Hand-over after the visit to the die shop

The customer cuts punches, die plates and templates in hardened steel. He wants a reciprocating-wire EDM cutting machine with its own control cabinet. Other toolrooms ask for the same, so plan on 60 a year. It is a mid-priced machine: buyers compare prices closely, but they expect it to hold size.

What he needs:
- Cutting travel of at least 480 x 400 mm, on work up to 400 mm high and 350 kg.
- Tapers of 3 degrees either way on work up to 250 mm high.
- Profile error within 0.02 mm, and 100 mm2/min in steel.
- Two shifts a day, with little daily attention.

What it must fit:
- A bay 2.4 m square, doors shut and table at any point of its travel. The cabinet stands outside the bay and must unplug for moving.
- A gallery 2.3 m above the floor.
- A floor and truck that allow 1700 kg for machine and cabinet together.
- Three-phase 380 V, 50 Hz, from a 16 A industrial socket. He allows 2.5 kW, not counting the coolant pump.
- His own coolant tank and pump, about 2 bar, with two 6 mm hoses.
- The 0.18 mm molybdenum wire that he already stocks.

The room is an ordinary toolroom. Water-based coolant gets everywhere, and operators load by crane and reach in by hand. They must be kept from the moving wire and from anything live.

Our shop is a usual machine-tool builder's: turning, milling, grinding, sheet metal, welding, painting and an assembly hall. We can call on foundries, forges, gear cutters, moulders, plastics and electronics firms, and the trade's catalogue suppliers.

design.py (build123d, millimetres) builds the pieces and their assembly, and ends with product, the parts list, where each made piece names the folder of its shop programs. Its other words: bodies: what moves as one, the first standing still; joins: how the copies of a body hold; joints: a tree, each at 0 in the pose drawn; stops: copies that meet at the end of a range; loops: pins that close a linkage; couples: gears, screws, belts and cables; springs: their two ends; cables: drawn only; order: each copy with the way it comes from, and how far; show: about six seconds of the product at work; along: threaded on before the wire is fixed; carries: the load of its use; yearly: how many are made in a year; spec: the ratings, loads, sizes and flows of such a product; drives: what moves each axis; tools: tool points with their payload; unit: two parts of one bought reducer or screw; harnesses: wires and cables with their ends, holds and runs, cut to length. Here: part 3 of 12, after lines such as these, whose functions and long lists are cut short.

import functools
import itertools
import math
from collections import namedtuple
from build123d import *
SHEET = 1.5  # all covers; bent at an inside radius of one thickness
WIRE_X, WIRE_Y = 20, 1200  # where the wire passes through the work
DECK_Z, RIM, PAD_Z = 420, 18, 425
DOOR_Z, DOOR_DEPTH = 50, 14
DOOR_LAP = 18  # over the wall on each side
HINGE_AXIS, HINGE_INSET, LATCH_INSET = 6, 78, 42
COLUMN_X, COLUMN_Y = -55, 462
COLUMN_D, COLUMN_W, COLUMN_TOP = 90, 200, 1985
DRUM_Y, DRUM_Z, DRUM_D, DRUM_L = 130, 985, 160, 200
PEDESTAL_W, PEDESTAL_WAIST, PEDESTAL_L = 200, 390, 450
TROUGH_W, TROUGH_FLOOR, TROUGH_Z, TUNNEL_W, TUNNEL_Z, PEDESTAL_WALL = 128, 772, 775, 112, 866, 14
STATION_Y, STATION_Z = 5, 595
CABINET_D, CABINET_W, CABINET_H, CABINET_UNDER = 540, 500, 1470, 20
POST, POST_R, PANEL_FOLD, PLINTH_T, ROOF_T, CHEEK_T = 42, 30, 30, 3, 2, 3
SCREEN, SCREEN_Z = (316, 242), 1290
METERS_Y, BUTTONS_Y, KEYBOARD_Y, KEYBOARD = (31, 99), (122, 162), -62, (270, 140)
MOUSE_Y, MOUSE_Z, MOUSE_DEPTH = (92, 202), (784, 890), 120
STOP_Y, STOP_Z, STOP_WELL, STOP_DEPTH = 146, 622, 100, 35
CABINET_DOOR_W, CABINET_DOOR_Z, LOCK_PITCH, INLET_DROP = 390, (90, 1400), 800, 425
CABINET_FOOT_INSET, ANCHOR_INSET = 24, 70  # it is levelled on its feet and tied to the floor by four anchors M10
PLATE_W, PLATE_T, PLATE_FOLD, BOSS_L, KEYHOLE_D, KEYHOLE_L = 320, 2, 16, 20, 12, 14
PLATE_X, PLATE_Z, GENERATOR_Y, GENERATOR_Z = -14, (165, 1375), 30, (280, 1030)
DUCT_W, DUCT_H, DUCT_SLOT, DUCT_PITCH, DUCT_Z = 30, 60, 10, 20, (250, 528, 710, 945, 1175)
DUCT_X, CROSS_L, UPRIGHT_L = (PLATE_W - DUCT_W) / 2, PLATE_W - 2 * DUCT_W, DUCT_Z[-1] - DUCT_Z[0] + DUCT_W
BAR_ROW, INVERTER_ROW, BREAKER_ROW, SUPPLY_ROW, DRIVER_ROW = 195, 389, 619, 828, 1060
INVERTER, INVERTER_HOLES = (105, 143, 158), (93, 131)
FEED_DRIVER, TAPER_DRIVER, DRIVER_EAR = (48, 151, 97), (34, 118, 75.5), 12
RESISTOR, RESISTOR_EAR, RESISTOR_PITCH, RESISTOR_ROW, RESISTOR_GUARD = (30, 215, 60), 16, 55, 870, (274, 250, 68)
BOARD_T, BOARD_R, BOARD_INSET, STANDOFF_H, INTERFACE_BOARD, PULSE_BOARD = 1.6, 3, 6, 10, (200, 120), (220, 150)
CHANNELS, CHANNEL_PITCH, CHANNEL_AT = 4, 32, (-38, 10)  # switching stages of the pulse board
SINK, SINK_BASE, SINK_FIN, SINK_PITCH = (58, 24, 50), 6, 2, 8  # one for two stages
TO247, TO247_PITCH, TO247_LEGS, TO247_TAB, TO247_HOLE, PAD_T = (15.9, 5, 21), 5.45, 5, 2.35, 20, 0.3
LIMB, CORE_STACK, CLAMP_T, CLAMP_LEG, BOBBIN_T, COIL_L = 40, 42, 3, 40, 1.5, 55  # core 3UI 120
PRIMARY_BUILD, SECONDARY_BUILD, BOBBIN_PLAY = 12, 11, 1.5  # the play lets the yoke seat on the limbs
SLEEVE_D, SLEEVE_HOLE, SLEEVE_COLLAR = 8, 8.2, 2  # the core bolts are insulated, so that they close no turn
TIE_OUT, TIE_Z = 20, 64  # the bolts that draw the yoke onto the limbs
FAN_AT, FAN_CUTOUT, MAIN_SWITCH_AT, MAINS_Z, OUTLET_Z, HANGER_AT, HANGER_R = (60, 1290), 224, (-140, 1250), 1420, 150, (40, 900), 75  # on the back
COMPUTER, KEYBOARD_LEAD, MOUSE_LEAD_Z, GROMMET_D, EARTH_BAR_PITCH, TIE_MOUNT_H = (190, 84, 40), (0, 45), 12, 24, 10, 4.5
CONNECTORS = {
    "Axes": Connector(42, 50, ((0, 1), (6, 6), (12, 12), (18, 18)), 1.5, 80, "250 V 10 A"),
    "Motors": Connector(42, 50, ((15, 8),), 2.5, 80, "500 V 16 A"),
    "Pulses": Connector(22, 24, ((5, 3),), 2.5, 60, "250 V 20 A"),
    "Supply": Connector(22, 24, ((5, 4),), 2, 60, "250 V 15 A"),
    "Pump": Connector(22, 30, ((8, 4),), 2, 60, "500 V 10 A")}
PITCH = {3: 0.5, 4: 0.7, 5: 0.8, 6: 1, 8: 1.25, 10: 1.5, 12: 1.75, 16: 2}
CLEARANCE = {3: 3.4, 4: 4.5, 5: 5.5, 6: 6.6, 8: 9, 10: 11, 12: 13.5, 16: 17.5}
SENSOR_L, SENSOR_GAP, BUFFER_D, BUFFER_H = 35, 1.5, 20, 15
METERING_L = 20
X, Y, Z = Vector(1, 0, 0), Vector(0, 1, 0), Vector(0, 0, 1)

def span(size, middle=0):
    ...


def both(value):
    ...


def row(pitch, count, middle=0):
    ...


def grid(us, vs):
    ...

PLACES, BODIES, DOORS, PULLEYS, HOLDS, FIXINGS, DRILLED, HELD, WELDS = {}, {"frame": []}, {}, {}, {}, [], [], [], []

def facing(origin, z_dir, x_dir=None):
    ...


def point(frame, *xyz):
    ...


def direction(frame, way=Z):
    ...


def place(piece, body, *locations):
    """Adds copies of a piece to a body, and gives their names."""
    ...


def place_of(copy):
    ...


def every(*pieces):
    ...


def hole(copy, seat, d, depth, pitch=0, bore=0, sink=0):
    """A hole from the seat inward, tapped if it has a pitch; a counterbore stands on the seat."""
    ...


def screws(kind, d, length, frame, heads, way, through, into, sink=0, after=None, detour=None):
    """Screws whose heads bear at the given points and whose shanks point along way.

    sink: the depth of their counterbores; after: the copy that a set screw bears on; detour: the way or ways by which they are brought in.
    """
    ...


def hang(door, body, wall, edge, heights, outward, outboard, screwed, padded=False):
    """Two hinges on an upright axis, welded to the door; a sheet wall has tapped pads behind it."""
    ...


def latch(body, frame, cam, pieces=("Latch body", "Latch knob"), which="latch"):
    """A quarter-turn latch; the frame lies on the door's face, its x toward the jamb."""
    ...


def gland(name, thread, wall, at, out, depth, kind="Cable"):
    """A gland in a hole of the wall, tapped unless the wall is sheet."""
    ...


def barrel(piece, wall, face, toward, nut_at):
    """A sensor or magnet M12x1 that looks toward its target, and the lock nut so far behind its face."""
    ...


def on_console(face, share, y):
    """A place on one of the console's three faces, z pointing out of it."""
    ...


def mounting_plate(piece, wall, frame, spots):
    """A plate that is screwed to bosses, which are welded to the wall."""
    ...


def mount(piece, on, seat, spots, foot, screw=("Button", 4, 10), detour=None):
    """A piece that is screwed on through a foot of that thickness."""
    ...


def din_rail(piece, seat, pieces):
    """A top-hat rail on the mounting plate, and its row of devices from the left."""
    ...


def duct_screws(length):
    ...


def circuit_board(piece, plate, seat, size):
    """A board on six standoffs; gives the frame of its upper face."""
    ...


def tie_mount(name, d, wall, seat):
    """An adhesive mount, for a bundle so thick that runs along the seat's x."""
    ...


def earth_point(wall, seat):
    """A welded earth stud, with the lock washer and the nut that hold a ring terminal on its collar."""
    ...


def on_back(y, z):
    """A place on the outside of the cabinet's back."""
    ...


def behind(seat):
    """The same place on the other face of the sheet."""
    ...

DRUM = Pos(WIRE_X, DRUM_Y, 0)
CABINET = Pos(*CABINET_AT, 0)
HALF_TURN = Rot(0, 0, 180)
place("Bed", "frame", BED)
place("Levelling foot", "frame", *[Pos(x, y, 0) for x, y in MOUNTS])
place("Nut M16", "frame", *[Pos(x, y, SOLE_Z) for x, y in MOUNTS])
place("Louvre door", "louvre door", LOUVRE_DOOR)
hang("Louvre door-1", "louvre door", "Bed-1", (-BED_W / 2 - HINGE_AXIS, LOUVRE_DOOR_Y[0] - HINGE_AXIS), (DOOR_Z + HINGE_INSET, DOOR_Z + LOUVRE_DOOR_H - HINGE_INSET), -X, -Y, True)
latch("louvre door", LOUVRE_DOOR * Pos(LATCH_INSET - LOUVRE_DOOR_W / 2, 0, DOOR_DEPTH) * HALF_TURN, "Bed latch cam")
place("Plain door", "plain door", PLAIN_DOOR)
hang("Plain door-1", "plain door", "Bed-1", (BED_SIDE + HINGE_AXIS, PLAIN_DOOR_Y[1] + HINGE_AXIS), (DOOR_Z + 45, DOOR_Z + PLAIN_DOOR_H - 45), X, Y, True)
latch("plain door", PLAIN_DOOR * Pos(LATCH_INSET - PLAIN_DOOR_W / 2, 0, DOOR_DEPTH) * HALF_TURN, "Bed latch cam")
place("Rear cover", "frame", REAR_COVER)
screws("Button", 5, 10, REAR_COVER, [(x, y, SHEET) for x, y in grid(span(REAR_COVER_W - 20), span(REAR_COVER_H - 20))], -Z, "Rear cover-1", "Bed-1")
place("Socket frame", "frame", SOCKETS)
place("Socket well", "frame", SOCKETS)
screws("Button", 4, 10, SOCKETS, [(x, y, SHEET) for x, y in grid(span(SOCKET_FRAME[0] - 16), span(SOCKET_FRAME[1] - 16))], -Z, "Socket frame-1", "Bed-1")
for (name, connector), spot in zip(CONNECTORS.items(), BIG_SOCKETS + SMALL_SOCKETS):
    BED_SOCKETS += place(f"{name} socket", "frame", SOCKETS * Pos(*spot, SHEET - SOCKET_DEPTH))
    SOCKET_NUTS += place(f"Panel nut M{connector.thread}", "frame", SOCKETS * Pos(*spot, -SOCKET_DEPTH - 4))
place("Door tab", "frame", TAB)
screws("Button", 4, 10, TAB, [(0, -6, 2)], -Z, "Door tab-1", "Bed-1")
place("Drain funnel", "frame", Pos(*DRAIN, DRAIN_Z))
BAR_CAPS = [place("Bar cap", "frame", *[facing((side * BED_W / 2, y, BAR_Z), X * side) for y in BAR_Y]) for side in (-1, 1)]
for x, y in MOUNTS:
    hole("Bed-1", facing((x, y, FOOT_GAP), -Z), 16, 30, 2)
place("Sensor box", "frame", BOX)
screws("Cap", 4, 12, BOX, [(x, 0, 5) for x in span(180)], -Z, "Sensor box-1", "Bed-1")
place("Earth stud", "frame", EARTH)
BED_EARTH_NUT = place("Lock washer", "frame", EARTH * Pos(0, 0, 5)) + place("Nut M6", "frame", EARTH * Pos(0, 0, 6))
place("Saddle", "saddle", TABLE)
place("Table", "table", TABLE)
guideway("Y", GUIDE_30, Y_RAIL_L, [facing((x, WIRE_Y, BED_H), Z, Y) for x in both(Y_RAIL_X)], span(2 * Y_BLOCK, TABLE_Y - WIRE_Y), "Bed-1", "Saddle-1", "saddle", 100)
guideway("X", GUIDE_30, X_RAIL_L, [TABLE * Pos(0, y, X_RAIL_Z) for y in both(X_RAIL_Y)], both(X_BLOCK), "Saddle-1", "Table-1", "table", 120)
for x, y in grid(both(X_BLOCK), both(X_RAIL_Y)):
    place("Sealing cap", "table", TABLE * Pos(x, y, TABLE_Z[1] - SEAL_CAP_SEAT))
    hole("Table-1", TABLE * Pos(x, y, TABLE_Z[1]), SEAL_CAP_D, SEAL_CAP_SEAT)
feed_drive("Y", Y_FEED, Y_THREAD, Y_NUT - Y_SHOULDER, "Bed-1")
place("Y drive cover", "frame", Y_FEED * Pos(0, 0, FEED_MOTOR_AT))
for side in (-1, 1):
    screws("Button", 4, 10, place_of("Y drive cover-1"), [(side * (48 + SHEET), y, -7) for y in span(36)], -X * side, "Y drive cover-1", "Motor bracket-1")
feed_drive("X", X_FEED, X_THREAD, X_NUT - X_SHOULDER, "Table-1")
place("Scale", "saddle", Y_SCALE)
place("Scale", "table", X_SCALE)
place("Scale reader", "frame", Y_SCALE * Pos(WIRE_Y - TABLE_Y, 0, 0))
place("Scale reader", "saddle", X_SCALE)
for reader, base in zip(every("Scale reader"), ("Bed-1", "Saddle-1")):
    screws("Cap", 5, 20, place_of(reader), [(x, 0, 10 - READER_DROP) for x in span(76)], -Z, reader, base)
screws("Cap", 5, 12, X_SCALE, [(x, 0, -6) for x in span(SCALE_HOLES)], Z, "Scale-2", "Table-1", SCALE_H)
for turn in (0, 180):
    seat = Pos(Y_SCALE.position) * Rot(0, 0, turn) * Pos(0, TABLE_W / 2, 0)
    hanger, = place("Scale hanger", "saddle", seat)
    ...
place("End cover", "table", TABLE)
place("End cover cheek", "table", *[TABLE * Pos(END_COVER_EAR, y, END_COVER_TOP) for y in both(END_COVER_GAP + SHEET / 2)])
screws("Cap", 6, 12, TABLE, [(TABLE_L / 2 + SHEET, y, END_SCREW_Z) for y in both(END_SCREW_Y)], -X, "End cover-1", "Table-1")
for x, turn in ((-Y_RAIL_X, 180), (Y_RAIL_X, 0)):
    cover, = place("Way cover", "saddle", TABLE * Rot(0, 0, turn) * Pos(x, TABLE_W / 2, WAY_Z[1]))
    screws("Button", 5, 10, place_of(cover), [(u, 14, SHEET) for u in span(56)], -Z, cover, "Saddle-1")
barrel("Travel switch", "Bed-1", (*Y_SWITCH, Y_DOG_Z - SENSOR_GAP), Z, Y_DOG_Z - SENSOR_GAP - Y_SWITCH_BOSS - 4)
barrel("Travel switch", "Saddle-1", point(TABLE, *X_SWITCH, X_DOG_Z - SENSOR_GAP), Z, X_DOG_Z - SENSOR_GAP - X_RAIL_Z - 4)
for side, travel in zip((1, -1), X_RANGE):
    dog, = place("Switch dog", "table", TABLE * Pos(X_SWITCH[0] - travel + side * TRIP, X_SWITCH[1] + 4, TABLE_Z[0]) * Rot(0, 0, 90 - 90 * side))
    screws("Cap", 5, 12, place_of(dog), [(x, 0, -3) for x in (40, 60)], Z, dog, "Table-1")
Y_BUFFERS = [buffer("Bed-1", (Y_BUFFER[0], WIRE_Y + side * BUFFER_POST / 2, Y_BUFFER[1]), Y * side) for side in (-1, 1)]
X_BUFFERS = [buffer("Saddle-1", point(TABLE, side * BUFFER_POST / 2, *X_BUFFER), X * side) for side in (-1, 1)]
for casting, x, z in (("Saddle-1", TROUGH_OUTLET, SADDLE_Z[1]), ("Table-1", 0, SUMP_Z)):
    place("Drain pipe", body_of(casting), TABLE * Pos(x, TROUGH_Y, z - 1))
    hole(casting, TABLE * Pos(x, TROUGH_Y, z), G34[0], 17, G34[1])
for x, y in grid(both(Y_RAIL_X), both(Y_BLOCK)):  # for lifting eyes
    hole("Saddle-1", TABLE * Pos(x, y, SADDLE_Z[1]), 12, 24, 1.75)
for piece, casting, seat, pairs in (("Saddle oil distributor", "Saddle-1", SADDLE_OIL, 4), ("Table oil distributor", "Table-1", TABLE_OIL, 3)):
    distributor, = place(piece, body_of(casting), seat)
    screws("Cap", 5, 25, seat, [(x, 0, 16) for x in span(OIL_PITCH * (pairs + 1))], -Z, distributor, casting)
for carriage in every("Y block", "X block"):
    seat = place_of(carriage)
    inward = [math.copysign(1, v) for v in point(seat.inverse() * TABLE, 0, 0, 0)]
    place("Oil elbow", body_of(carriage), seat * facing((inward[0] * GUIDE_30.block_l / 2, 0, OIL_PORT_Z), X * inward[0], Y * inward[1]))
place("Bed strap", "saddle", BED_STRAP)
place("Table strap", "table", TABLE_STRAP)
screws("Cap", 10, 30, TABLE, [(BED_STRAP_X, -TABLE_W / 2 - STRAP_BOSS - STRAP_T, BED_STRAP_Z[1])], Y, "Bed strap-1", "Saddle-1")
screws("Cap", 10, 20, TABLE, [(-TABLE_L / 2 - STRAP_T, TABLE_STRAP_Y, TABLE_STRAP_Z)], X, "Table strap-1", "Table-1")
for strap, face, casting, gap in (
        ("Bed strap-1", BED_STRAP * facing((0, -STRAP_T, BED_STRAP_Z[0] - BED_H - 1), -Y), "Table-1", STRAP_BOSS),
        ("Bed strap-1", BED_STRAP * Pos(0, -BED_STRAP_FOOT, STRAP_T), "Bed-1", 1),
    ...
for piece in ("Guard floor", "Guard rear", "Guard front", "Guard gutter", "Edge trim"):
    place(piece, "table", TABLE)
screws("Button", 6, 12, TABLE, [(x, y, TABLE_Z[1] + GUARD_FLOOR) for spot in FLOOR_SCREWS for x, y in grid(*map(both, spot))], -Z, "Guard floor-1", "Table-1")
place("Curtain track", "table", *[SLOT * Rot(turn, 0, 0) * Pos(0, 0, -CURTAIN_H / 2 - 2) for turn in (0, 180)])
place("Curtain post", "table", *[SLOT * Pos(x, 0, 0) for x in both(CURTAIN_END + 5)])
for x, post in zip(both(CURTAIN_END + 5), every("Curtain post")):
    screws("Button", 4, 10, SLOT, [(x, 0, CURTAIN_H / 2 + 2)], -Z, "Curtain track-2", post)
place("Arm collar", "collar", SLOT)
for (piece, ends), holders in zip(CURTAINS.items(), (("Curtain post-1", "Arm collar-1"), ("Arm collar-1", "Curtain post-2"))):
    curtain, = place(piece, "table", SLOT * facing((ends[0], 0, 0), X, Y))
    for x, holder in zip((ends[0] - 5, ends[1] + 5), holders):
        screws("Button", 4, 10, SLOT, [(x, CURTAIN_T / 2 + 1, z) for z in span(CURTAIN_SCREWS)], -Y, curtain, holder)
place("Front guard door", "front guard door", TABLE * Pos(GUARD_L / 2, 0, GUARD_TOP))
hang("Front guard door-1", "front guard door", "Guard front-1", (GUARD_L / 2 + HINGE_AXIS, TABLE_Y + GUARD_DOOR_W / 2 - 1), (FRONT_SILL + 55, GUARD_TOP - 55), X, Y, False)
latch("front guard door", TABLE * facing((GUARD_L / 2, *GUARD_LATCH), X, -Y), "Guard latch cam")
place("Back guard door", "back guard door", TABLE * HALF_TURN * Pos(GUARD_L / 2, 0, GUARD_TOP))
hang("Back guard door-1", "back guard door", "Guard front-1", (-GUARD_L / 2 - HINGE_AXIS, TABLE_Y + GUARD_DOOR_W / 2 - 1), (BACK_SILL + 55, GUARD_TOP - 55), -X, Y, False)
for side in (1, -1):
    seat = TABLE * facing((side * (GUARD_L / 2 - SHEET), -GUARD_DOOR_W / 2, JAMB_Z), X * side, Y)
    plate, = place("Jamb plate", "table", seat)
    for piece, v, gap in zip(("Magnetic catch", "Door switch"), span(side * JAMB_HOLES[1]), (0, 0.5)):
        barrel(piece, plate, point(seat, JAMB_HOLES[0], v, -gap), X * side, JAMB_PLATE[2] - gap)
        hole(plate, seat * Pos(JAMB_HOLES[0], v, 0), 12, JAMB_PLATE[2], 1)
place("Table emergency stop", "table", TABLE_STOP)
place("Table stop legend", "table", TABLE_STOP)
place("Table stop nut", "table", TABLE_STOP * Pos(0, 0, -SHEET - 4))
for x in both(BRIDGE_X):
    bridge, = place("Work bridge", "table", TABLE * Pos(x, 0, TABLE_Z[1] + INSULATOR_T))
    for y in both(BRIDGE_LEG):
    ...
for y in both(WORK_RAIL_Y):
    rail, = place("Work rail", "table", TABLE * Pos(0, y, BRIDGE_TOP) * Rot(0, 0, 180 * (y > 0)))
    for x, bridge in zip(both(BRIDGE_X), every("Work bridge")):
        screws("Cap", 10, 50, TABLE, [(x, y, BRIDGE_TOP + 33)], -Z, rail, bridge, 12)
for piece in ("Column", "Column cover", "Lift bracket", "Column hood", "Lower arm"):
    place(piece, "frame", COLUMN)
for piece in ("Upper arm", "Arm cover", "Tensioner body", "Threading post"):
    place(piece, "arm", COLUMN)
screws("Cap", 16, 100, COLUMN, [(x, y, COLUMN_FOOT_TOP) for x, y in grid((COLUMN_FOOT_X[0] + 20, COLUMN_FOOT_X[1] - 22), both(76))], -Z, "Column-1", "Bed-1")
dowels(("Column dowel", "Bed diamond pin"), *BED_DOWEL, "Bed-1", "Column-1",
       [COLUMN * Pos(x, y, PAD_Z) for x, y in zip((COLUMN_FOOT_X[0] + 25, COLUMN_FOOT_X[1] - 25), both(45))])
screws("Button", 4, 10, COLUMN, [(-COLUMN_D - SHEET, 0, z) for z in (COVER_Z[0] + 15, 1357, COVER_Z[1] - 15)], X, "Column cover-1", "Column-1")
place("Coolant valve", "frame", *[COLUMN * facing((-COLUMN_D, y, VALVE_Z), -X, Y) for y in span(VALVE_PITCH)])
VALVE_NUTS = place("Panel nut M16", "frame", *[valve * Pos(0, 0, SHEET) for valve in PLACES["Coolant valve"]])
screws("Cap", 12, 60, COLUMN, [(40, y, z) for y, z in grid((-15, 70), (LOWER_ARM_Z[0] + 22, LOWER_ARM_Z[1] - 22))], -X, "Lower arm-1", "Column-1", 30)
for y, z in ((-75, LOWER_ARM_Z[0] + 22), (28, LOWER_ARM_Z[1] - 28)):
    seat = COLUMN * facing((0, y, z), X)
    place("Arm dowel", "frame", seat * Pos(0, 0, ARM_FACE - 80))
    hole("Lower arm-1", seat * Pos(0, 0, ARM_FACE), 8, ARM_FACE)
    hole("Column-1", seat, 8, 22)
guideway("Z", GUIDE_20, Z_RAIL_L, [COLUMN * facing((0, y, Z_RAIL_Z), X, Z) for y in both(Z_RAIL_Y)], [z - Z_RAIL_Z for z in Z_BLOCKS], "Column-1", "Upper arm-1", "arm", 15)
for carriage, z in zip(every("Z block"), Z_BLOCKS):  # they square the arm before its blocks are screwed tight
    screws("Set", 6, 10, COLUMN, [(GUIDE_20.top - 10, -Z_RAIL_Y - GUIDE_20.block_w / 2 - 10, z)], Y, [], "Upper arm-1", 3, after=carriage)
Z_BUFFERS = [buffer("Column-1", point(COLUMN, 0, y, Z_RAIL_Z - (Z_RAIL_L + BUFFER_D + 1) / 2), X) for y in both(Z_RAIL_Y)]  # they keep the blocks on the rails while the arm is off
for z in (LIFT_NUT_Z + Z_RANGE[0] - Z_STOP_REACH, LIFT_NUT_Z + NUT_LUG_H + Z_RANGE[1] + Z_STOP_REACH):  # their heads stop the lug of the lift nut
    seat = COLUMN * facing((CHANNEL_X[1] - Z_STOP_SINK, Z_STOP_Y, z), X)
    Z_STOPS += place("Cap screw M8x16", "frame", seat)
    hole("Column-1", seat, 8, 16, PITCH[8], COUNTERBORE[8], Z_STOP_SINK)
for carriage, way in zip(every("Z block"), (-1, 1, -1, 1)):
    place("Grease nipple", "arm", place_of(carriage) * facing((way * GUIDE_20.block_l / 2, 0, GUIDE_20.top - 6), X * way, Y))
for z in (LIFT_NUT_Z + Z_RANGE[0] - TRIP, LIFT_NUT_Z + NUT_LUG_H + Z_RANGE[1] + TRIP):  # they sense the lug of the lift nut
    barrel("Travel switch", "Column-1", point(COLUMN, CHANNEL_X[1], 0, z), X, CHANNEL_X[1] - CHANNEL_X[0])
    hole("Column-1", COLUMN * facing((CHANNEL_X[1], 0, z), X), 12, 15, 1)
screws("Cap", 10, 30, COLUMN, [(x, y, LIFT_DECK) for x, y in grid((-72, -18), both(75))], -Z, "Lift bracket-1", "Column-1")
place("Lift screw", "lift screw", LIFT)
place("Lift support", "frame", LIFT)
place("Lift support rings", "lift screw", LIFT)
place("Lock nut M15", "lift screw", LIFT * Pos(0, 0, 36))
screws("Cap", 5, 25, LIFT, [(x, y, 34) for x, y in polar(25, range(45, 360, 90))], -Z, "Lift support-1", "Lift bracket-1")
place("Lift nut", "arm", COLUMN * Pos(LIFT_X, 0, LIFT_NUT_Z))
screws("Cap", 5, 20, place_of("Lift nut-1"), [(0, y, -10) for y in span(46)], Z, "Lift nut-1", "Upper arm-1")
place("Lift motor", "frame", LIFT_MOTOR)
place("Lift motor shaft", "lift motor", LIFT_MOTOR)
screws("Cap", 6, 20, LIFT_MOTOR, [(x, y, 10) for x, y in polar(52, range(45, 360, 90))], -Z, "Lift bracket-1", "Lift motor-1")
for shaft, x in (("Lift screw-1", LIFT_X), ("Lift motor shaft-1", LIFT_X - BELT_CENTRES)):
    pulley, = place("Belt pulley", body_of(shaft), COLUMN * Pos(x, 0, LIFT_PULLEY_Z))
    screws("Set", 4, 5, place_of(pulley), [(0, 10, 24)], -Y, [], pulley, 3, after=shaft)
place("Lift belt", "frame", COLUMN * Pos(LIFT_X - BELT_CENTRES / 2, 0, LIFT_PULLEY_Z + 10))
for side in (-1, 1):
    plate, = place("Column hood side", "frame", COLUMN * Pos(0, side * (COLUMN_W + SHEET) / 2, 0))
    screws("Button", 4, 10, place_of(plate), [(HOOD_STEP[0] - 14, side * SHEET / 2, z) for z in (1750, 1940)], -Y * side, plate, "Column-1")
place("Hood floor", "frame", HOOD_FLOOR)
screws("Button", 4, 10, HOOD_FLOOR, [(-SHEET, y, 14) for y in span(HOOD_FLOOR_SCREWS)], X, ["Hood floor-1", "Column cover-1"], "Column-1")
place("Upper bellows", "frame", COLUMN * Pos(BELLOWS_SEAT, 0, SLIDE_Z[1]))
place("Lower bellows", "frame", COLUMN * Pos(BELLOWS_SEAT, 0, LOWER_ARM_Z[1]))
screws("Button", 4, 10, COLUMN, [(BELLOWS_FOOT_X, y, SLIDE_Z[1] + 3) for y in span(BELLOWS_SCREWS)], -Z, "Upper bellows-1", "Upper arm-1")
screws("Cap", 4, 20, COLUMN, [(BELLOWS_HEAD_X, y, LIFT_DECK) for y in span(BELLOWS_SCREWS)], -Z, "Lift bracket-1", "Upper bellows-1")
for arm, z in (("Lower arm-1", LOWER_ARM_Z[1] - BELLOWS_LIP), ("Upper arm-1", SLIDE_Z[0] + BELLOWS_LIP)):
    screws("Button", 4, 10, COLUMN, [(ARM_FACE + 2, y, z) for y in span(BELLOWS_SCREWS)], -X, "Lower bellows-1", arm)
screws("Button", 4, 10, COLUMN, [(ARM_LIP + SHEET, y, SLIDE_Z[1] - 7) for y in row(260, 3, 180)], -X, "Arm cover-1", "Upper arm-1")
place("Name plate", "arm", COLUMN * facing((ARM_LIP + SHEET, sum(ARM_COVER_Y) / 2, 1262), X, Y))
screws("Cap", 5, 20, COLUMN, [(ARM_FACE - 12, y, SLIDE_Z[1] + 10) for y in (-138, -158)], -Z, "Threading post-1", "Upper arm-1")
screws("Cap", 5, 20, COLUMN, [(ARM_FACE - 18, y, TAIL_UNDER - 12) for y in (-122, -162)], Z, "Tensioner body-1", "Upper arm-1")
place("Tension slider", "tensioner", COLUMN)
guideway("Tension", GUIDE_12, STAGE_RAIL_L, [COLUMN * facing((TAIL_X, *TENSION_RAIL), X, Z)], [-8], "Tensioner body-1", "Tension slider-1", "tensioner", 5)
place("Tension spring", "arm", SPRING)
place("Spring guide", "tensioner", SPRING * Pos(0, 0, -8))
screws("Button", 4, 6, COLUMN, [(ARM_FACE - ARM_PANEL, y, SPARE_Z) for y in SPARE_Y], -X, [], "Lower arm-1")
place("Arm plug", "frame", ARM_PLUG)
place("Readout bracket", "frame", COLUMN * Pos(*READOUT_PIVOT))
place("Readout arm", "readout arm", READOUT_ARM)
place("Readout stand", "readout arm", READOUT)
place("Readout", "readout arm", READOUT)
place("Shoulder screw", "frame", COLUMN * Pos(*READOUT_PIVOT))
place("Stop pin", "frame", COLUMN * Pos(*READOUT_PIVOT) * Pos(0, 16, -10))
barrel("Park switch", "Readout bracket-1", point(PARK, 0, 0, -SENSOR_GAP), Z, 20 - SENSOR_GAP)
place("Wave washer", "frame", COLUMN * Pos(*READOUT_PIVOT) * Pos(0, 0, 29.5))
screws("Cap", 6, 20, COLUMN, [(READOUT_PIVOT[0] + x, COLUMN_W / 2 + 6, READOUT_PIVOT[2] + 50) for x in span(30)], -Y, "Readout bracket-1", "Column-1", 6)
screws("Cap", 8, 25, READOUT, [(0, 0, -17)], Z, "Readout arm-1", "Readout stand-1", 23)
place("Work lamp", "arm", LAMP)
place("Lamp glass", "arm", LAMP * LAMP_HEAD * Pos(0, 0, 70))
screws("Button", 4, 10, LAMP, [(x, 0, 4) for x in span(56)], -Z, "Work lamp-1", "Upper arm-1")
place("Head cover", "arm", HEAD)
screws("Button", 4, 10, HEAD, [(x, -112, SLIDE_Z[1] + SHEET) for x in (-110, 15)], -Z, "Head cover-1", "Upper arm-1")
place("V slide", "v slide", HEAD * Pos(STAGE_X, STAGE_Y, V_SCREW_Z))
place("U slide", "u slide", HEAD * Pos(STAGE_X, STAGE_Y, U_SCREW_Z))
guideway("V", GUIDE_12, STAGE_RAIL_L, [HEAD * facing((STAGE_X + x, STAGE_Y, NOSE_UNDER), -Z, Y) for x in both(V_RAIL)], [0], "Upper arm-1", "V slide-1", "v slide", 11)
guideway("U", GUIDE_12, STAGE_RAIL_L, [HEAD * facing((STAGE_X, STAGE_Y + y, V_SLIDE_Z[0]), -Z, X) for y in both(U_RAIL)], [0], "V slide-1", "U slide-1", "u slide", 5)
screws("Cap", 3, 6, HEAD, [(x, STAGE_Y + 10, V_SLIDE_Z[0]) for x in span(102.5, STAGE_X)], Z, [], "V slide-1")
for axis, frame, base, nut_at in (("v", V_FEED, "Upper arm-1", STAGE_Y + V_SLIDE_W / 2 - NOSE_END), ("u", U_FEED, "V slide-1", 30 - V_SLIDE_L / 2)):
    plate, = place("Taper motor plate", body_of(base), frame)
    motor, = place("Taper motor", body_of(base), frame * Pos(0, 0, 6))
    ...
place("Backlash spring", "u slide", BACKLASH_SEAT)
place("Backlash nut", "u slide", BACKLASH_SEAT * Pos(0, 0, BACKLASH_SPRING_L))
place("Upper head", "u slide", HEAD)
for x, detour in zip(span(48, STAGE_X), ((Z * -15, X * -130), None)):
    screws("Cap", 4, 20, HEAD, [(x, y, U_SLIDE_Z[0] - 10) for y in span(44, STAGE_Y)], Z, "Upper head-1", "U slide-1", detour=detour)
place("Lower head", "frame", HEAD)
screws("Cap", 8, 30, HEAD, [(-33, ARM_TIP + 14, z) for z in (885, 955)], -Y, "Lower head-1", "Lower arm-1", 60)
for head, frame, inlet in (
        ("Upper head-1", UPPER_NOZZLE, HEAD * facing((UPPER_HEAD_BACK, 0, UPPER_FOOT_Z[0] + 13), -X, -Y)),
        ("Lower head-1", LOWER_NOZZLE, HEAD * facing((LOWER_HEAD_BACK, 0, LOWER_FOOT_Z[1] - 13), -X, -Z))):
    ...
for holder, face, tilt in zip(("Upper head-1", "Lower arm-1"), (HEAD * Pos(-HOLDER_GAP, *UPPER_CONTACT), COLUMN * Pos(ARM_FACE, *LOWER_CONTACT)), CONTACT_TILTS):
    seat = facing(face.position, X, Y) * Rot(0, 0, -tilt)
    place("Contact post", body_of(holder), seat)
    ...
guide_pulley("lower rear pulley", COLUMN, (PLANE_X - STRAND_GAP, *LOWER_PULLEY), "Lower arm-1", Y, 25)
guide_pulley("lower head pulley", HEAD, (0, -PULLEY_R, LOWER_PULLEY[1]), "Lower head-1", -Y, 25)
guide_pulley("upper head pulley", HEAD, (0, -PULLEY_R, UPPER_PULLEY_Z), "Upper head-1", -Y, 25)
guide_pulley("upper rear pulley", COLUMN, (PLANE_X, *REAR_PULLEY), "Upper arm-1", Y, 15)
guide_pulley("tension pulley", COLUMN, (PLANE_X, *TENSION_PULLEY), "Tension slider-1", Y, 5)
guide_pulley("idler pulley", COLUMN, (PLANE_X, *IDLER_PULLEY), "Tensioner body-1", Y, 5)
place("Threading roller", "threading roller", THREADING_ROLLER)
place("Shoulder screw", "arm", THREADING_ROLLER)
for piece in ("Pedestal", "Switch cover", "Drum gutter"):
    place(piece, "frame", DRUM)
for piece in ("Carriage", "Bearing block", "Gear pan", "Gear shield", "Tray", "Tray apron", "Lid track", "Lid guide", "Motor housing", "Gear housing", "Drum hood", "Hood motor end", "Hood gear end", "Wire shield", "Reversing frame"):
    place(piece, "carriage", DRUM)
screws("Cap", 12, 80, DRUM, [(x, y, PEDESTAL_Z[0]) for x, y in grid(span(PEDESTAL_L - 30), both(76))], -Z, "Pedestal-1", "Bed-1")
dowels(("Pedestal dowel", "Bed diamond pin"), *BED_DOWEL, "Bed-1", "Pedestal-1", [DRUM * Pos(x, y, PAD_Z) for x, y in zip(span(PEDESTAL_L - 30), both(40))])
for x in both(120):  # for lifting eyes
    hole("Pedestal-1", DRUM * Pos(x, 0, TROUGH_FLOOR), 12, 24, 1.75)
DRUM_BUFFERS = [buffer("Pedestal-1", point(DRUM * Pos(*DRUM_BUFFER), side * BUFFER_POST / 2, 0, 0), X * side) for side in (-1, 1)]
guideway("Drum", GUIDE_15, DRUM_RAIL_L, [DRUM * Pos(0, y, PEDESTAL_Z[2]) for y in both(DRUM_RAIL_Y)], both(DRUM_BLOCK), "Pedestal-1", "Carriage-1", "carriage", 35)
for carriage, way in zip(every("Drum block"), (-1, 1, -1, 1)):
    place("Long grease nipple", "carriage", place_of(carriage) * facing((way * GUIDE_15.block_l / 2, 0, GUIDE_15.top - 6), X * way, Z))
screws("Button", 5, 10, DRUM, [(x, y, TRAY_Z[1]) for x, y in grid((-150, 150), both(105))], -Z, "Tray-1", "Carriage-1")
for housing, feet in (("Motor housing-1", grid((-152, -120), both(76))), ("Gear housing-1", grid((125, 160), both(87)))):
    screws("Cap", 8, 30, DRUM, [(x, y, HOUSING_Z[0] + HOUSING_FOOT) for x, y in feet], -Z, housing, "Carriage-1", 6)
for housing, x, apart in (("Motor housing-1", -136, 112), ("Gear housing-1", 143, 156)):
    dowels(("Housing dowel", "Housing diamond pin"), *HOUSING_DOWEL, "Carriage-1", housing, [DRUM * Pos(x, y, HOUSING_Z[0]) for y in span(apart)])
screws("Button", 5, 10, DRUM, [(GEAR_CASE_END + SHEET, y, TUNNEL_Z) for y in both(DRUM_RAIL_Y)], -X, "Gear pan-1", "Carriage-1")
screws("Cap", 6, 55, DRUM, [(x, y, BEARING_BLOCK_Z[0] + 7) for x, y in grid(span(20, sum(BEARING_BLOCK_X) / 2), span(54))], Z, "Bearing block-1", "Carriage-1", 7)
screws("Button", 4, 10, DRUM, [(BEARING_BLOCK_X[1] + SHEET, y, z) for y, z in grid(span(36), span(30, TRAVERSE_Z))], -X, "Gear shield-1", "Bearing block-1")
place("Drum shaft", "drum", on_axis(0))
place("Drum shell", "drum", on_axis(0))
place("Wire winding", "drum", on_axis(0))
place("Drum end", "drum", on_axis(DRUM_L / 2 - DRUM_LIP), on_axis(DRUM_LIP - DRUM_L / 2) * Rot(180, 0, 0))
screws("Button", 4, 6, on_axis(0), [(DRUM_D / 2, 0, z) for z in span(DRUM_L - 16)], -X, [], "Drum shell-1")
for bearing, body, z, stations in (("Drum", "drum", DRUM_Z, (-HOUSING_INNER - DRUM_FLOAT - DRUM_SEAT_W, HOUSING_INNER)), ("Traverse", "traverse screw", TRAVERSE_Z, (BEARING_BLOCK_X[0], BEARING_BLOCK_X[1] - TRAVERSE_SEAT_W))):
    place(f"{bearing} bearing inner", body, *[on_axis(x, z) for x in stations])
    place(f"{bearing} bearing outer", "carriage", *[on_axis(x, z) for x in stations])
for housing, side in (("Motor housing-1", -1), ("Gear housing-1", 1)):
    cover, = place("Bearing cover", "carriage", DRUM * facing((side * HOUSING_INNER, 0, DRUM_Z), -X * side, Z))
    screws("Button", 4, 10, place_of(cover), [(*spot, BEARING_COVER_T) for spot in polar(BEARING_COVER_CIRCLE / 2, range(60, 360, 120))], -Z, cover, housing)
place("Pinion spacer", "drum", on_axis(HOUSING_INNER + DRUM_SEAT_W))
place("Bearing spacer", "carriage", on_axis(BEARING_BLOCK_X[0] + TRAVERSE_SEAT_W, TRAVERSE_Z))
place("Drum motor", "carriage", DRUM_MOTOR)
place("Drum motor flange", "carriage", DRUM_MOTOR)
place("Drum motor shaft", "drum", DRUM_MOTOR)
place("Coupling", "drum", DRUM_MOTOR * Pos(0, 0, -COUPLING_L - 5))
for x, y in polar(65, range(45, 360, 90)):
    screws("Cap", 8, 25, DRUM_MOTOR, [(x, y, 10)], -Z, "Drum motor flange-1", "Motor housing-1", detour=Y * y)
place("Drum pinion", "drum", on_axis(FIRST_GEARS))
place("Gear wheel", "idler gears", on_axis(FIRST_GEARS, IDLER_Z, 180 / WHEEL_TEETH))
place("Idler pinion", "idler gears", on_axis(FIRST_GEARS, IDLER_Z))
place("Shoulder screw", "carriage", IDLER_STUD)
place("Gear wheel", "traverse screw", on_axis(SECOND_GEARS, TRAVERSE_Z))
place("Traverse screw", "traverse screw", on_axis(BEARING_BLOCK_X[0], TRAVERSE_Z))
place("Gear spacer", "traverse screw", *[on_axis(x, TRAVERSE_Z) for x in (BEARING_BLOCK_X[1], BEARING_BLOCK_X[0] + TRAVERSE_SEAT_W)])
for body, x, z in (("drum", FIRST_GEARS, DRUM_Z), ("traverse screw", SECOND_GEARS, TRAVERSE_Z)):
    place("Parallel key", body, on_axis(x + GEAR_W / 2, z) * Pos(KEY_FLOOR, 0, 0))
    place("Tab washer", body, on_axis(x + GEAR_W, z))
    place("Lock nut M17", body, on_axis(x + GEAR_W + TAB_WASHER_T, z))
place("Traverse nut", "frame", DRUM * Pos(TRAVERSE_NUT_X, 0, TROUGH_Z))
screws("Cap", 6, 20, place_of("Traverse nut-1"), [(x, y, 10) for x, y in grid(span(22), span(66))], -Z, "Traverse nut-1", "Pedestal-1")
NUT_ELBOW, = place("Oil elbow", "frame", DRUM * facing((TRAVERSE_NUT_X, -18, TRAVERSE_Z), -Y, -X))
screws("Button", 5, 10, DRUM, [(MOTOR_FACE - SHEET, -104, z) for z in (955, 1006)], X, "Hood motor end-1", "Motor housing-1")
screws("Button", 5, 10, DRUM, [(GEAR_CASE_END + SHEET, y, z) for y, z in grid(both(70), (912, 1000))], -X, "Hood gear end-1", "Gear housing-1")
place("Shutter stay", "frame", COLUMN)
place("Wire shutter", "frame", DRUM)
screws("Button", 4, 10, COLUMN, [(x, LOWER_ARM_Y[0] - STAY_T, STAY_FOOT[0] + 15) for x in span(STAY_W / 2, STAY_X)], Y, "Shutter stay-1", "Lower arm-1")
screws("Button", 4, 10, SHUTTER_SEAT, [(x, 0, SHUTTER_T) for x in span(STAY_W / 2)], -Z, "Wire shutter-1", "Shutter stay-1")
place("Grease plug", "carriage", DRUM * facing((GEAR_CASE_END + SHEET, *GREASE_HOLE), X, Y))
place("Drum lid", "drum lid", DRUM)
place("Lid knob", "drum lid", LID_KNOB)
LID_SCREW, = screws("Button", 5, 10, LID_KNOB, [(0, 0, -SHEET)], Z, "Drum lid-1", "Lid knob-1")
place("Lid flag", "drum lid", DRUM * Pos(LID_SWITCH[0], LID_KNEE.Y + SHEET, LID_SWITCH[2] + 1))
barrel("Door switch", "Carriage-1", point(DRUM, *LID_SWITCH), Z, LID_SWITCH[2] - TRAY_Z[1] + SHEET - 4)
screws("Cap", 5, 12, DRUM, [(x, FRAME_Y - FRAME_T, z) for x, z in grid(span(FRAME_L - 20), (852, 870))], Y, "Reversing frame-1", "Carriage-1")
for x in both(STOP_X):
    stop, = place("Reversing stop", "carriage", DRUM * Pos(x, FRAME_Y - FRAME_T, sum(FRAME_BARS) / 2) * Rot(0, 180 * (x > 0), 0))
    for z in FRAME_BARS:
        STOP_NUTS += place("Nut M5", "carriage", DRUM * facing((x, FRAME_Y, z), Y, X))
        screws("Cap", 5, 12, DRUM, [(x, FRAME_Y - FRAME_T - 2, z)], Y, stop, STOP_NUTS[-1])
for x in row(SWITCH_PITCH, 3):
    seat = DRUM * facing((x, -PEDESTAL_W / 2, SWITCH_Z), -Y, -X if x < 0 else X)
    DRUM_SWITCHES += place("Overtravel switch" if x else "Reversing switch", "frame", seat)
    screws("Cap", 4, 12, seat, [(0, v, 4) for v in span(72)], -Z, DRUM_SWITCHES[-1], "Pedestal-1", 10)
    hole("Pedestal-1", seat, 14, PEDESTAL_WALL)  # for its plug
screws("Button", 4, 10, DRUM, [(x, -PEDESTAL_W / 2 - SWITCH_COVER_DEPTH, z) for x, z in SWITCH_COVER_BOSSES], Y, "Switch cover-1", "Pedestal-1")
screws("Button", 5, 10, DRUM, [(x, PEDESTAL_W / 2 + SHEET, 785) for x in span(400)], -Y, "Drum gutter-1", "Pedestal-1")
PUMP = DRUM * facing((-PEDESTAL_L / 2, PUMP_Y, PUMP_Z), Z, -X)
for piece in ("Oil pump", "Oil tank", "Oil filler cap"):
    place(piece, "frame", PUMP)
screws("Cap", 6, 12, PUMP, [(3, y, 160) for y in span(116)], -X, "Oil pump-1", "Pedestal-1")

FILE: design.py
PUMP_OUTLETS = grid((20, 40), [-35])
METERING_UNIT = place("Metering unit", "frame", PUMP * Pos(*PUMP_OUTLETS[1], 143))  # for the traverse nut; the other points have theirs in the distributors
PUMP_ELBOWS = place("Oil elbow", "frame", *[PUMP * facing((*outlet, 143 + rise), Z, -Y) for outlet, rise in zip(PUMP_OUTLETS, (0, METERING_L))])
STATION = DRUM * facing((PEDESTAL_WAIST / 2, STATION_Y, STATION_Z), X, Y)
for piece in ("Button box", "Button box lid", "Drum button"):
    place(piece, "frame", STATION)
screws("Cap", 4, 12, STATION, [(0, v, 3) for v in span(56)], -Z, "Button box-1", "Pedestal-1")
for copy in ("Button box-1", "Pedestal-1"):  # for the cable
    hole(copy, STATION * Pos(0, 0, 3), 8, 3 + PEDESTAL_WALL)

# Cabinet
PANEL_Z = (CABINET_UNDER + PLINTH_T, CABINET_H - ROOF_T)
FRONT_W, SIDE_W = CABINET_W - 2 * POST, CABINET_D - 2 * POST
for piece in ("Cabinet base", "Cabinet roof", "Cabinet side", "Cabinet door frame", "Cabinet back", "Screen panel", "Console", "Lower panel", "Mouse pocket", "Stop pocket"):
    place(piece, "frame", CABINET)
place("Console cheek", "frame", *[CABINET * Pos(CABINET_D / 2, y, 0) for y in span(FRONT_W - CHEEK_T)])
place("Mouse cheek", "frame", *[CABINET * Pos(0, y, 0) for y in (MOUSE_Y[0] + SHEET / 2, MOUSE_Y[1] - SHEET / 2)])
CABINET_FEET, CABINET_ANCHORS = (grid(span(CABINET_D - 2 * inset), span(CABINET_W - 2 * inset)) for inset in (CABINET_FOOT_INSET, ANCHOR_INSET))
place("Cabinet foot", "frame", *[CABINET * Pos(x, y, 0) for x, y in CABINET_FEET])
place("Weld nut", "frame", *[CABINET * Pos(x, y, PANEL_Z[0]) for x, y in CABINET_FEET])
FOOT_NUTS = place("Thin nut M10", "frame", *[CABINET * facing((x, y, CABINET_UNDER), -Z) for x, y in CABINET_FEET])
for k, (sx, sy) in enumerate(((1, 1), (-1, 1), (-1, -1), (1, -1))):
    corner = CABINET * Pos(sx * SIDE_W / 2, sy * FRONT_W / 2, 0)
    post, = place("Cabinet post", "frame", corner * Pos(0, 0, PANEL_Z[0]) * Rot(0, 0, 90 * k))
    place("Post cap", "frame", corner * Pos(0, 0, CABINET_H - 4) * Rot(0, 0, 90 * k))
    screws("Button", 5, 10, corner, [(-sx * SHEET, sy * 24, z) for z in (150, 750, 1350)], X * sx, "Cabinet door frame-1" if sy > 0 else "Cabinet side-1", post)
    for panel, heights in ((("Lower panel-1", (120, 520)), ("Screen panel-1", (1160, 1430))) if sx > 0 else (("Cabinet back-1", (120, 720, 1380)),)):
        screws("Button", 5, 10, corner, [(sx * 24, -sy * SHEET, z) for z in heights], Y * sy, panel, post, detour=X * -200 * sx)
CABINET_DOOR = CABINET * facing((0, CABINET_W / 2, sum(CABINET_DOOR_Z) / 2), Y, -X)
place("Cabinet door", "cabinet door", CABINET_DOOR)
hang("Cabinet door-1", "cabinet door", "Cabinet door frame-1", point(CABINET, -CABINET_DOOR_W / 2 - HINGE_AXIS, CABINET_W / 2 + HINGE_AXIS, 0)[:2], (CABINET_DOOR_Z[0] + 150, CABINET_DOOR_Z[1] - 150), Y, -X, True, padded=True)
for which, height in zip(("lower lock", "upper lock"), span(LOCK_PITCH)):
    latch("cabinet door", CABINET_DOOR * Pos(LATCH_INSET - CABINET_DOOR_W / 2, height, DOOR_DEPTH) * HALF_TURN, "Cabinet latch cam", ("Lock body", "Lock insert"), which)
place("Door gasket", "cabinet door", CABINET_DOOR * Pos(0, 0, DOOR_DEPTH - SHEET))
place("Inlet filter", "cabinet door", CABINET_DOOR * Pos(0, -INLET_DROP, DOOR_DEPTH))
MONITOR = CABINET * facing((CABINET_D / 2 - SHEET, 0, SCREEN_Z), X, Y)
place("Monitor", "frame", MONITOR)
place("Monitor glass", "frame", MONITOR)
MONITOR_STUDS = grid(span(SCREEN[0] + 44), span(SCREEN[1] - 40))
place("Weld stud", "frame", *[MONITOR * Pos(x, y, 0) for x, y in MONITOR_STUDS])
MONITOR_NUTS = place("Nut M5", "frame", *[MONITOR * Pos(x, y, -6.7) for x, y in MONITOR_STUDS])
METERS = [on_console(0, 0.55, y) for y in METERS_Y]
BUTTONS = [on_console(1, 0.7, y) for y in BUTTONS_Y]
STOP_BUTTON = CABINET * facing((CABINET_D / 2 - STOP_DEPTH + SHEET, STOP_Y, STOP_Z), X, Y)
place("Panel meter", "frame", *[CABINET * seat for seat in METERS])

place("Meter dial", "frame", *PLACES["Panel meter"])
place("Start button", "frame", CABINET * BUTTONS[0])
place("Stop button", "frame", CABINET * BUTTONS[1])
place("Emergency stop", "frame", STOP_BUTTON)
place("Stop legend", "frame", STOP_BUTTON)
place("Panel nut M22", "frame", *[place_of(button) * Pos(0, 0, -SHEET - 4) for button in every("Start button", "Stop button", "Emergency stop")])
place("Keyboard", "frame", CABINET * on_console(2, 0.5, KEYBOARD_Y))
screws("Button", 4, 6, place_of("Keyboard-1"), [(x, 0, -SHEET) for x in span(200)], Z, "Console-1", "Keyboard-1", detour=X * -120)
place("Mouse pad", "frame", CABINET * Pos(CABINET_D / 2 - MOUSE_DEPTH / 2 - 1, sum(MOUSE_Y) / 2, MOUSE_Z[0] + SHEET))
place("Mouse", "frame", place_of("Mouse pad-1") * Pos(0, 0, 1))
place("Grommet", "frame", place_of("Keyboard-1") * Pos(*KEYBOARD_LEAD), CABINET * facing((CABINET_D / 2 - MOUSE_DEPTH + SHEET, sum(MOUSE_Y) / 2, MOUSE_Z[0] + SHEET + 19), X))
for copy, seat in zip(every("Console", "Mouse pocket"), PLACES["Grommet"]):
    hole(copy, seat, GROMMET_D, SHEET)
VESA_100 = grid(span(100), span(100))
MONITOR_BACK = MONITOR * Pos(0, 0, -40) * Rot(0, 180, 0)
mount("Computer", "Monitor-1", MONITOR_BACK, VESA_100, 2)
DOOR_SWITCH = CABINET * facing((CABINET_DOOR_W / 2 - DOOR_LAP - 13, CABINET_W / 2 - SHEET, 520), Y, X)
place("Switch plate", "frame", DOOR_SWITCH)
hole("Switch plate-1", DOOR_SWITCH, 12, 4, 1)
barrel("Door switch", "Switch plate-1", point(DOOR_SWITCH, 0, 0, DOOR_DEPTH - SENSOR_GAP), Y, DOOR_DEPTH - SENSOR_GAP - 4)
CABINET_SWITCH = every("Door switch")[-1]

# Mounting plate
PANEL = CABINET * facing((PLATE_X, SHEET + BOSS_L + PLATE_T - CABINET_W / 2, 0), Y, -X)
PANEL_SCREWS = grid(span(230), (PLATE_Z[0] + 10, 745, PLATE_Z[1] - 10))
mounting_plate("Mounting plate", "Cabinet side-1", PANEL, PANEL_SCREWS)
for x in both(DUCT_X):
    mount("Upright duct", "Mounting plate-1", PANEL * Pos(x, (DUCT_Z[0] + DUCT_Z[-1]) / 2) * Rot(0, 0, 90), [(u, 0) for u in duct_screws(UPRIGHT_L)], SHEET, ("Button", 4, 6))
for z in DUCT_Z:
    mount("Cross duct", "Mounting plate-1", PANEL * Pos(0, z), [(u, 0) for u in duct_screws(CROSS_L)], SHEET, ("Button", 4, 6))
for piece in ("Upright duct", "Cross duct"):
    place(f"{piece} cover", "frame", *PLACES[piece])
din_rail("Long DIN rail", PANEL * Pos(0, SUPPLY_ROW), ["End stop", *["Potential terminal"] * 5, "End stop", "Computer supply", "End stop", "Control supply", "End stop", "Drive supply", "End stop"])
din_rail("Long DIN rail", PANEL * Pos(0, BREAKER_ROW), ["End stop", "Pump starter", "Motor protector", "Contactor", "Control breaker", "Transformer breaker", "Main breaker", "End stop"])
din_rail("Short DIN rail", PANEL * Pos(60, INVERTER_ROW), ["End stop", "Safety relay", "Lift relay", "Lift relay", *["Potential terminal"] * 5, "End stop"])
mount("Inverter", "Mounting plate-1", PANEL * Pos(-70, INVERTER_ROW), grid(*map(span, INVERTER_HOLES)), 4)
for piece, size, x in (("Feed driver", FEED_DRIVER, -88), ("Feed driver", FEED_DRIVER, -20), ("Taper driver", TAPER_DRIVER, 42), ("Taper driver", TAPER_DRIVER, 96)):
    mount(piece, "Mounting plate-1", PANEL * Pos(x, DRIVER_ROW), [(0, v) for v in span(size[1] - DRIVER_EAR)], 3, ("Button", 4, 6))
mount("Earth bar", "Mounting plate-1", PANEL * Pos(55, BAR_ROW), [(u, 0) for u in span(13 * EARTH_BAR_PITCH)], 3, ("Button", 4, 6))
mount("Lift capacitor", "Mounting plate-1", PANEL * Pos(-80, BAR_ROW), [(0, -20)], 3, ("Button", 4, 6))
circuit_board("Interface board", "Mounting plate-1", PANEL * Pos(-45, 1298), INTERFACE_BOARD)

# Generator plate
GENERATOR = CABINET * facing((SHEET + BOSS_L + PLATE_T - CABINET_D / 2, GENERATOR_Y, 0), X, Y)
GENERATOR_SCREWS = grid(span(210), (GENERATOR_Z[0] + 15, GENERATOR_Z[1] - 15))
mounting_plate("Generator plate", "Cabinet back-1", GENERATOR, GENERATOR_SCREWS)
mount("Rectifier", "Generator plate-1", GENERATOR * Pos(75, 380), [(u, 0) for u in span(66)], 5)
PULSE_FACE = circuit_board("Pulse board", "Generator plate-1", GENERATOR * Pos(0, 550), PULSE_BOARD)
TRANSISTOR_X, SINK_Y = row(CHANNEL_PITCH, CHANNELS, CHANNEL_AT[0]), CHANNEL_AT[1] + TO247_TAB + PAD_T
SINK_X = span(2 * CHANNEL_PITCH, CHANNEL_AT[0])
SINK_SCREWS = [(x, SINK_Y + SINK_BASE / 2) for middle in SINK_X for x in span(SINK[0] - SINK_BASE, middle)]
for k, sink in enumerate(place("Heat sink", "frame", *[PULSE_FACE * Pos(x, SINK_Y) for x in SINK_X])):
    screws("Cap", 3, 10, PULSE_FACE, [(*spot, -BOARD_T) for spot in SINK_SCREWS[2 * k:2 * k + 2]], Z, "Pulse board-1", sink)
    for x in TRANSISTOR_X[2 * k:2 * k + 2]:
        seat = PULSE_FACE * Pos(x, CHANNEL_AT[1])
        screw, = screws("Cap", 3, 10, seat, [(0, TO247_TAB - TO247[1], TO247_HOLE)], Y, place("Power transistor", "frame", seat) + place("Thermal pad", "frame", seat), sink)
        hole(sink, place_of(screw), 3, TO247[1] + PAD_T + SINK_BASE, PITCH[3])
for piece, x in zip(["Brake resistor"] + ["Limiting resistor"] * CHANNELS, row(RESISTOR_PITCH, CHANNELS + 1)):
    mount(piece, "Generator plate-1", GENERATOR * Pos(x, RESISTOR_ROW), [(0, v) for v in span(RESISTOR[1] + RESISTOR_EAR)], 2, ("Button", 4, 6))
mount("Resistor guard", "Generator plate-1", GENERATOR * Pos(0, RESISTOR_ROW), grid(span(RESISTOR_GUARD[0] + 20), span(RESISTOR_GUARD[1] - 50)), SHEET, ("Button", 4, 6))
GENERATOR_MOUNTS = [tie_mount(name, d, "Generator plate-1", GENERATOR * Pos(x, z) * Rot(0, 0, -90))
                    for name, d, x, z in (("brake 1", 5, -125, 680), ("brake 2", 5, -125, 340), ("secondary", 7, 75, 300), ("gap", 9, 25, 320), ("heat 1", 4, 140, 340), ("heat 2", 4, 140, 660))]

# Transformers
TRANSFORMER = CABINET * Pos(-40, 0, PANEL_Z[0] + CLAMP_T + 2.5 * LIMB)
LIMBS_X, YOKE_Z = row(2 * LIMB, 3), 2 * LIMB
place("Transformer core", "frame", TRANSFORMER)
place("Transformer yoke", "frame", TRANSFORMER * Pos(0, 0, YOKE_Z))
for piece, z in (("Bobbin", 0), ("Primary winding", -BOBBIN_T - COIL_L / 2), ("Secondary winding", BOBBIN_T + COIL_L / 2)):
    place(piece, "frame", *[TRANSFORMER * Pos(x, 0, z - BOBBIN_PLAY / 2) for x in LIMBS_X])
CORE_CLAMPS = place("Core clamp", "frame", *[TRANSFORMER * Rot(0, over, about) * Pos(0, CORE_STACK / 2, -YOKE_Z) for over in (0, 180) for about in (180, 0)])
place("Bolt sleeve", "frame", *[TRANSFORMER * facing((x, CORE_STACK / 2 + CLAMP_T, z), Y) for x, z in grid(LIMBS_X, both(YOKE_Z))])
CORE_BOLTS = place("Cap screw M6x60", "frame", *[sleeve * Pos(0, 0, SLEEVE_COLLAR) for sleeve in PLACES["Bolt sleeve"]])
CORE_NUTS = place("Flange nut M6", "frame", *[TRANSFORMER * facing((x, -CORE_STACK / 2 - CLAMP_T, z), -Y) for x, z in grid(LIMBS_X, both(YOKE_Z))])
TIE_SPOTS = grid(both(LIMB), both(CORE_STACK / 2 + TIE_OUT))
TIE_BOLTS = place("Cap screw M6x140", "frame", *[TRANSFORMER * Pos(*spot, TIE_Z) for spot in TIE_SPOTS])
TIE_NUTS = place("Nut M6", "frame", *[TRANSFORMER * facing((*spot, -TIE_Z), -Z) for spot in TIE_SPOTS])
for copy in CORE_CLAMPS[:2]:
    screws("Button", 5, 10, place_of(copy), [(x, CLAMP_LEG - 9, -LIMB / 2) for x in span(182)], -Z, copy, "Cabinet base-1", detour=[Vector(direction(place_of(copy), Y)) * 50, Z * 235, Y * CABINET_W])
for copy in CORE_CLAMPS[2:]:
    mount("Terminal strip", copy, place_of(copy) * Pos(0, CLAMP_LEG - 8, -LIMB / 2 - CLAMP_T) * Rot(0, 180, 0), [(x, 0) for x in span(88)], 5)
mount("Control transformer", "Cabinet base-1", CABINET * Pos(150, -30, PANEL_Z[0]), grid(span(100), span(76)), 2, ("Button", 5, 10), [Z * 230, X * -40, Y * CABINET_W])

# Cabinet's back
place("Filter fan", "frame", on_back(*FAN_AT))
MAIN_SWITCH, SWITCH_HOLES = on_back(*MAIN_SWITCH_AT), grid(span(48), span(48))
place("Main switch", "frame", MAIN_SWITCH)
place("Main switch plate", "frame", MAIN_SWITCH)
place("Main switch knob", "main switch", MAIN_SWITCH)
screws("Button", 4, 10, MAIN_SWITCH, [(*spot, 3) for spot in SWITCH_HOLES], -Z, every("Main switch plate", "Cabinet back"), "Main switch-1")
hole("Cabinet back-1", MAIN_SWITCH, 12, SHEET)
gland("mains", 20, "Cabinet back-1", on_back(MAIN_SWITCH_AT[0], MAINS_Z).position, -X, SHEET)
BACK_NUTS = place("Panel nut M20", "frame", behind(on_back(MAIN_SWITCH_AT[0], MAINS_Z)))
OUTLETS, LINKS = {}, {}
for (name, connector), y in zip(CONNECTORS.items(), (-115, -35, 80, 30, 135)):
    OUTLETS[name], = place(f"{name} outlet", "frame", on_back(y, OUTLET_Z))
    BACK_NUTS += place(f"Panel nut M{connector.thread}", "frame", behind(on_back(y, OUTLET_Z)))
    hole("Cabinet back-1", on_back(y, OUTLET_Z), connector.thread + 0.5, SHEET)
for (name, connector), y in zip(CONNECTORS.items(), (-10, 60, 160, 115)):  # pins go into the outlet; the end with sleeves lies on the floor
    LINKS[name] = place(f"{name} plug", "frame", place_of(OUTLETS[name])) + place(f"{name} sleeve plug", "frame", CABINET * facing((-CABINET_D / 2 - 270, y, connector.barrel / 2 + 4), X, Y))
place("Mains plug", "frame", CABINET * facing((-CABINET_D / 2 - 290, -90, 29), X, Y))
WELDS += [(stud, "Screen panel-1") for stud in every("Weld stud")]
HANGER, HANGER_HOLES = on_back(*HANGER_AT), [(x, -12) for x in span(100)]
place("Lead hanger", "frame", HANGER)
HANGER_BOLTS = place("Button screw M5x10", "frame", *[HANGER * Pos(*spot, 2) for spot in HANGER_HOLES])
HANGER_NUTS = place("Nut M5", "frame", *[behind(HANGER * Pos(*spot)) for spot in HANGER_HOLES])
for spot in HANGER_HOLES:
    hole("Cabinet back-1", HANGER * Pos(*spot), CLEARANCE[5], SHEET)
MAINS_EARTH, BAR_EARTH = (earth_point("Cabinet back-1", behind(on_back(-80, z))) for z in (1330, 1290))
FRAME_EARTH = earth_point("Cabinet door frame-1", CABINET * facing((-198, CABINET_W / 2 - SHEET, 140), -Y, Z))
DOOR_EARTH = earth_point("Cabinet door-1", CABINET * facing((-140, CABINET_W / 2 + DOOR_DEPTH - SHEET, 140), -Y, Z))
for name, d, y, z, turn in (("back 1", 12, -150, 245, 0), ("back 2", 9, -10, 245, 0), ("link 1", 5.7, -165, 1020, 90), ("link 2", 5.7, -165, 720, 90)):
    tie_mount(name, d, "Cabinet back-1", behind(on_back(y, z)) * Rot(0, 0, turn))
for name, x in (("floor 1", 40), ("floor 2", -110)):
    tie_mount(name, 15, "Cabinet base-1", CABINET * Pos(x, -135, PANEL_Z[0]))
tie_mount("floor 3", 4, "Cabinet base-1", CABINET * Pos(-200, 60, PANEL_Z[0]) * Rot(0, 0, 90))
for name, y in (("front 1", -120), ("front 2", 60)):
    tie_mount(name, 5, "Lower panel-1", CABINET * facing((CABINET_D / 2 - SHEET, y, DUCT_Z[1]), -X, Y))
for name, d, face, y, turn in (("console 1", 6, 1, -130, 0), ("console 2", 6, 1, -10, 0), ("desk", 6, 1, -70, 90)):
    tie_mount(name, d, "Console-1", behind(CABINET * on_console(face, 0.3 if turn else 0.7, y)) * Rot(0, 0, turn))
tie_mount("screen", 6, "Monitor-1", MONITOR_BACK * Pos(135, -100))
CORD_MOUNTS = [tie_mount(f"cord {k}", 11.2, "Cabinet back-1", on_back(-190, z) * Rot(0, 0, 90)) for k, z in enumerate((300, 700, 1100), 1)]

# Glands, clips and fittings
COLUMN_FRONT, COLUMN_BACK, LOOM_X = COLUMN_Y + COLUMN_W / 2, COLUMN_X - COLUMN_D, COLUMN_X - COLUMN_D / 2
DECK_PORTS = [(LOOM_X, COLUMN_Y + 40), (LOOM_X, COLUMN_Y - 25), (WIRE_X, DRUM_Y)]
place("Deck bush", "frame", *[Pos(*spot, PAD_Z) for spot in DECK_PORTS])
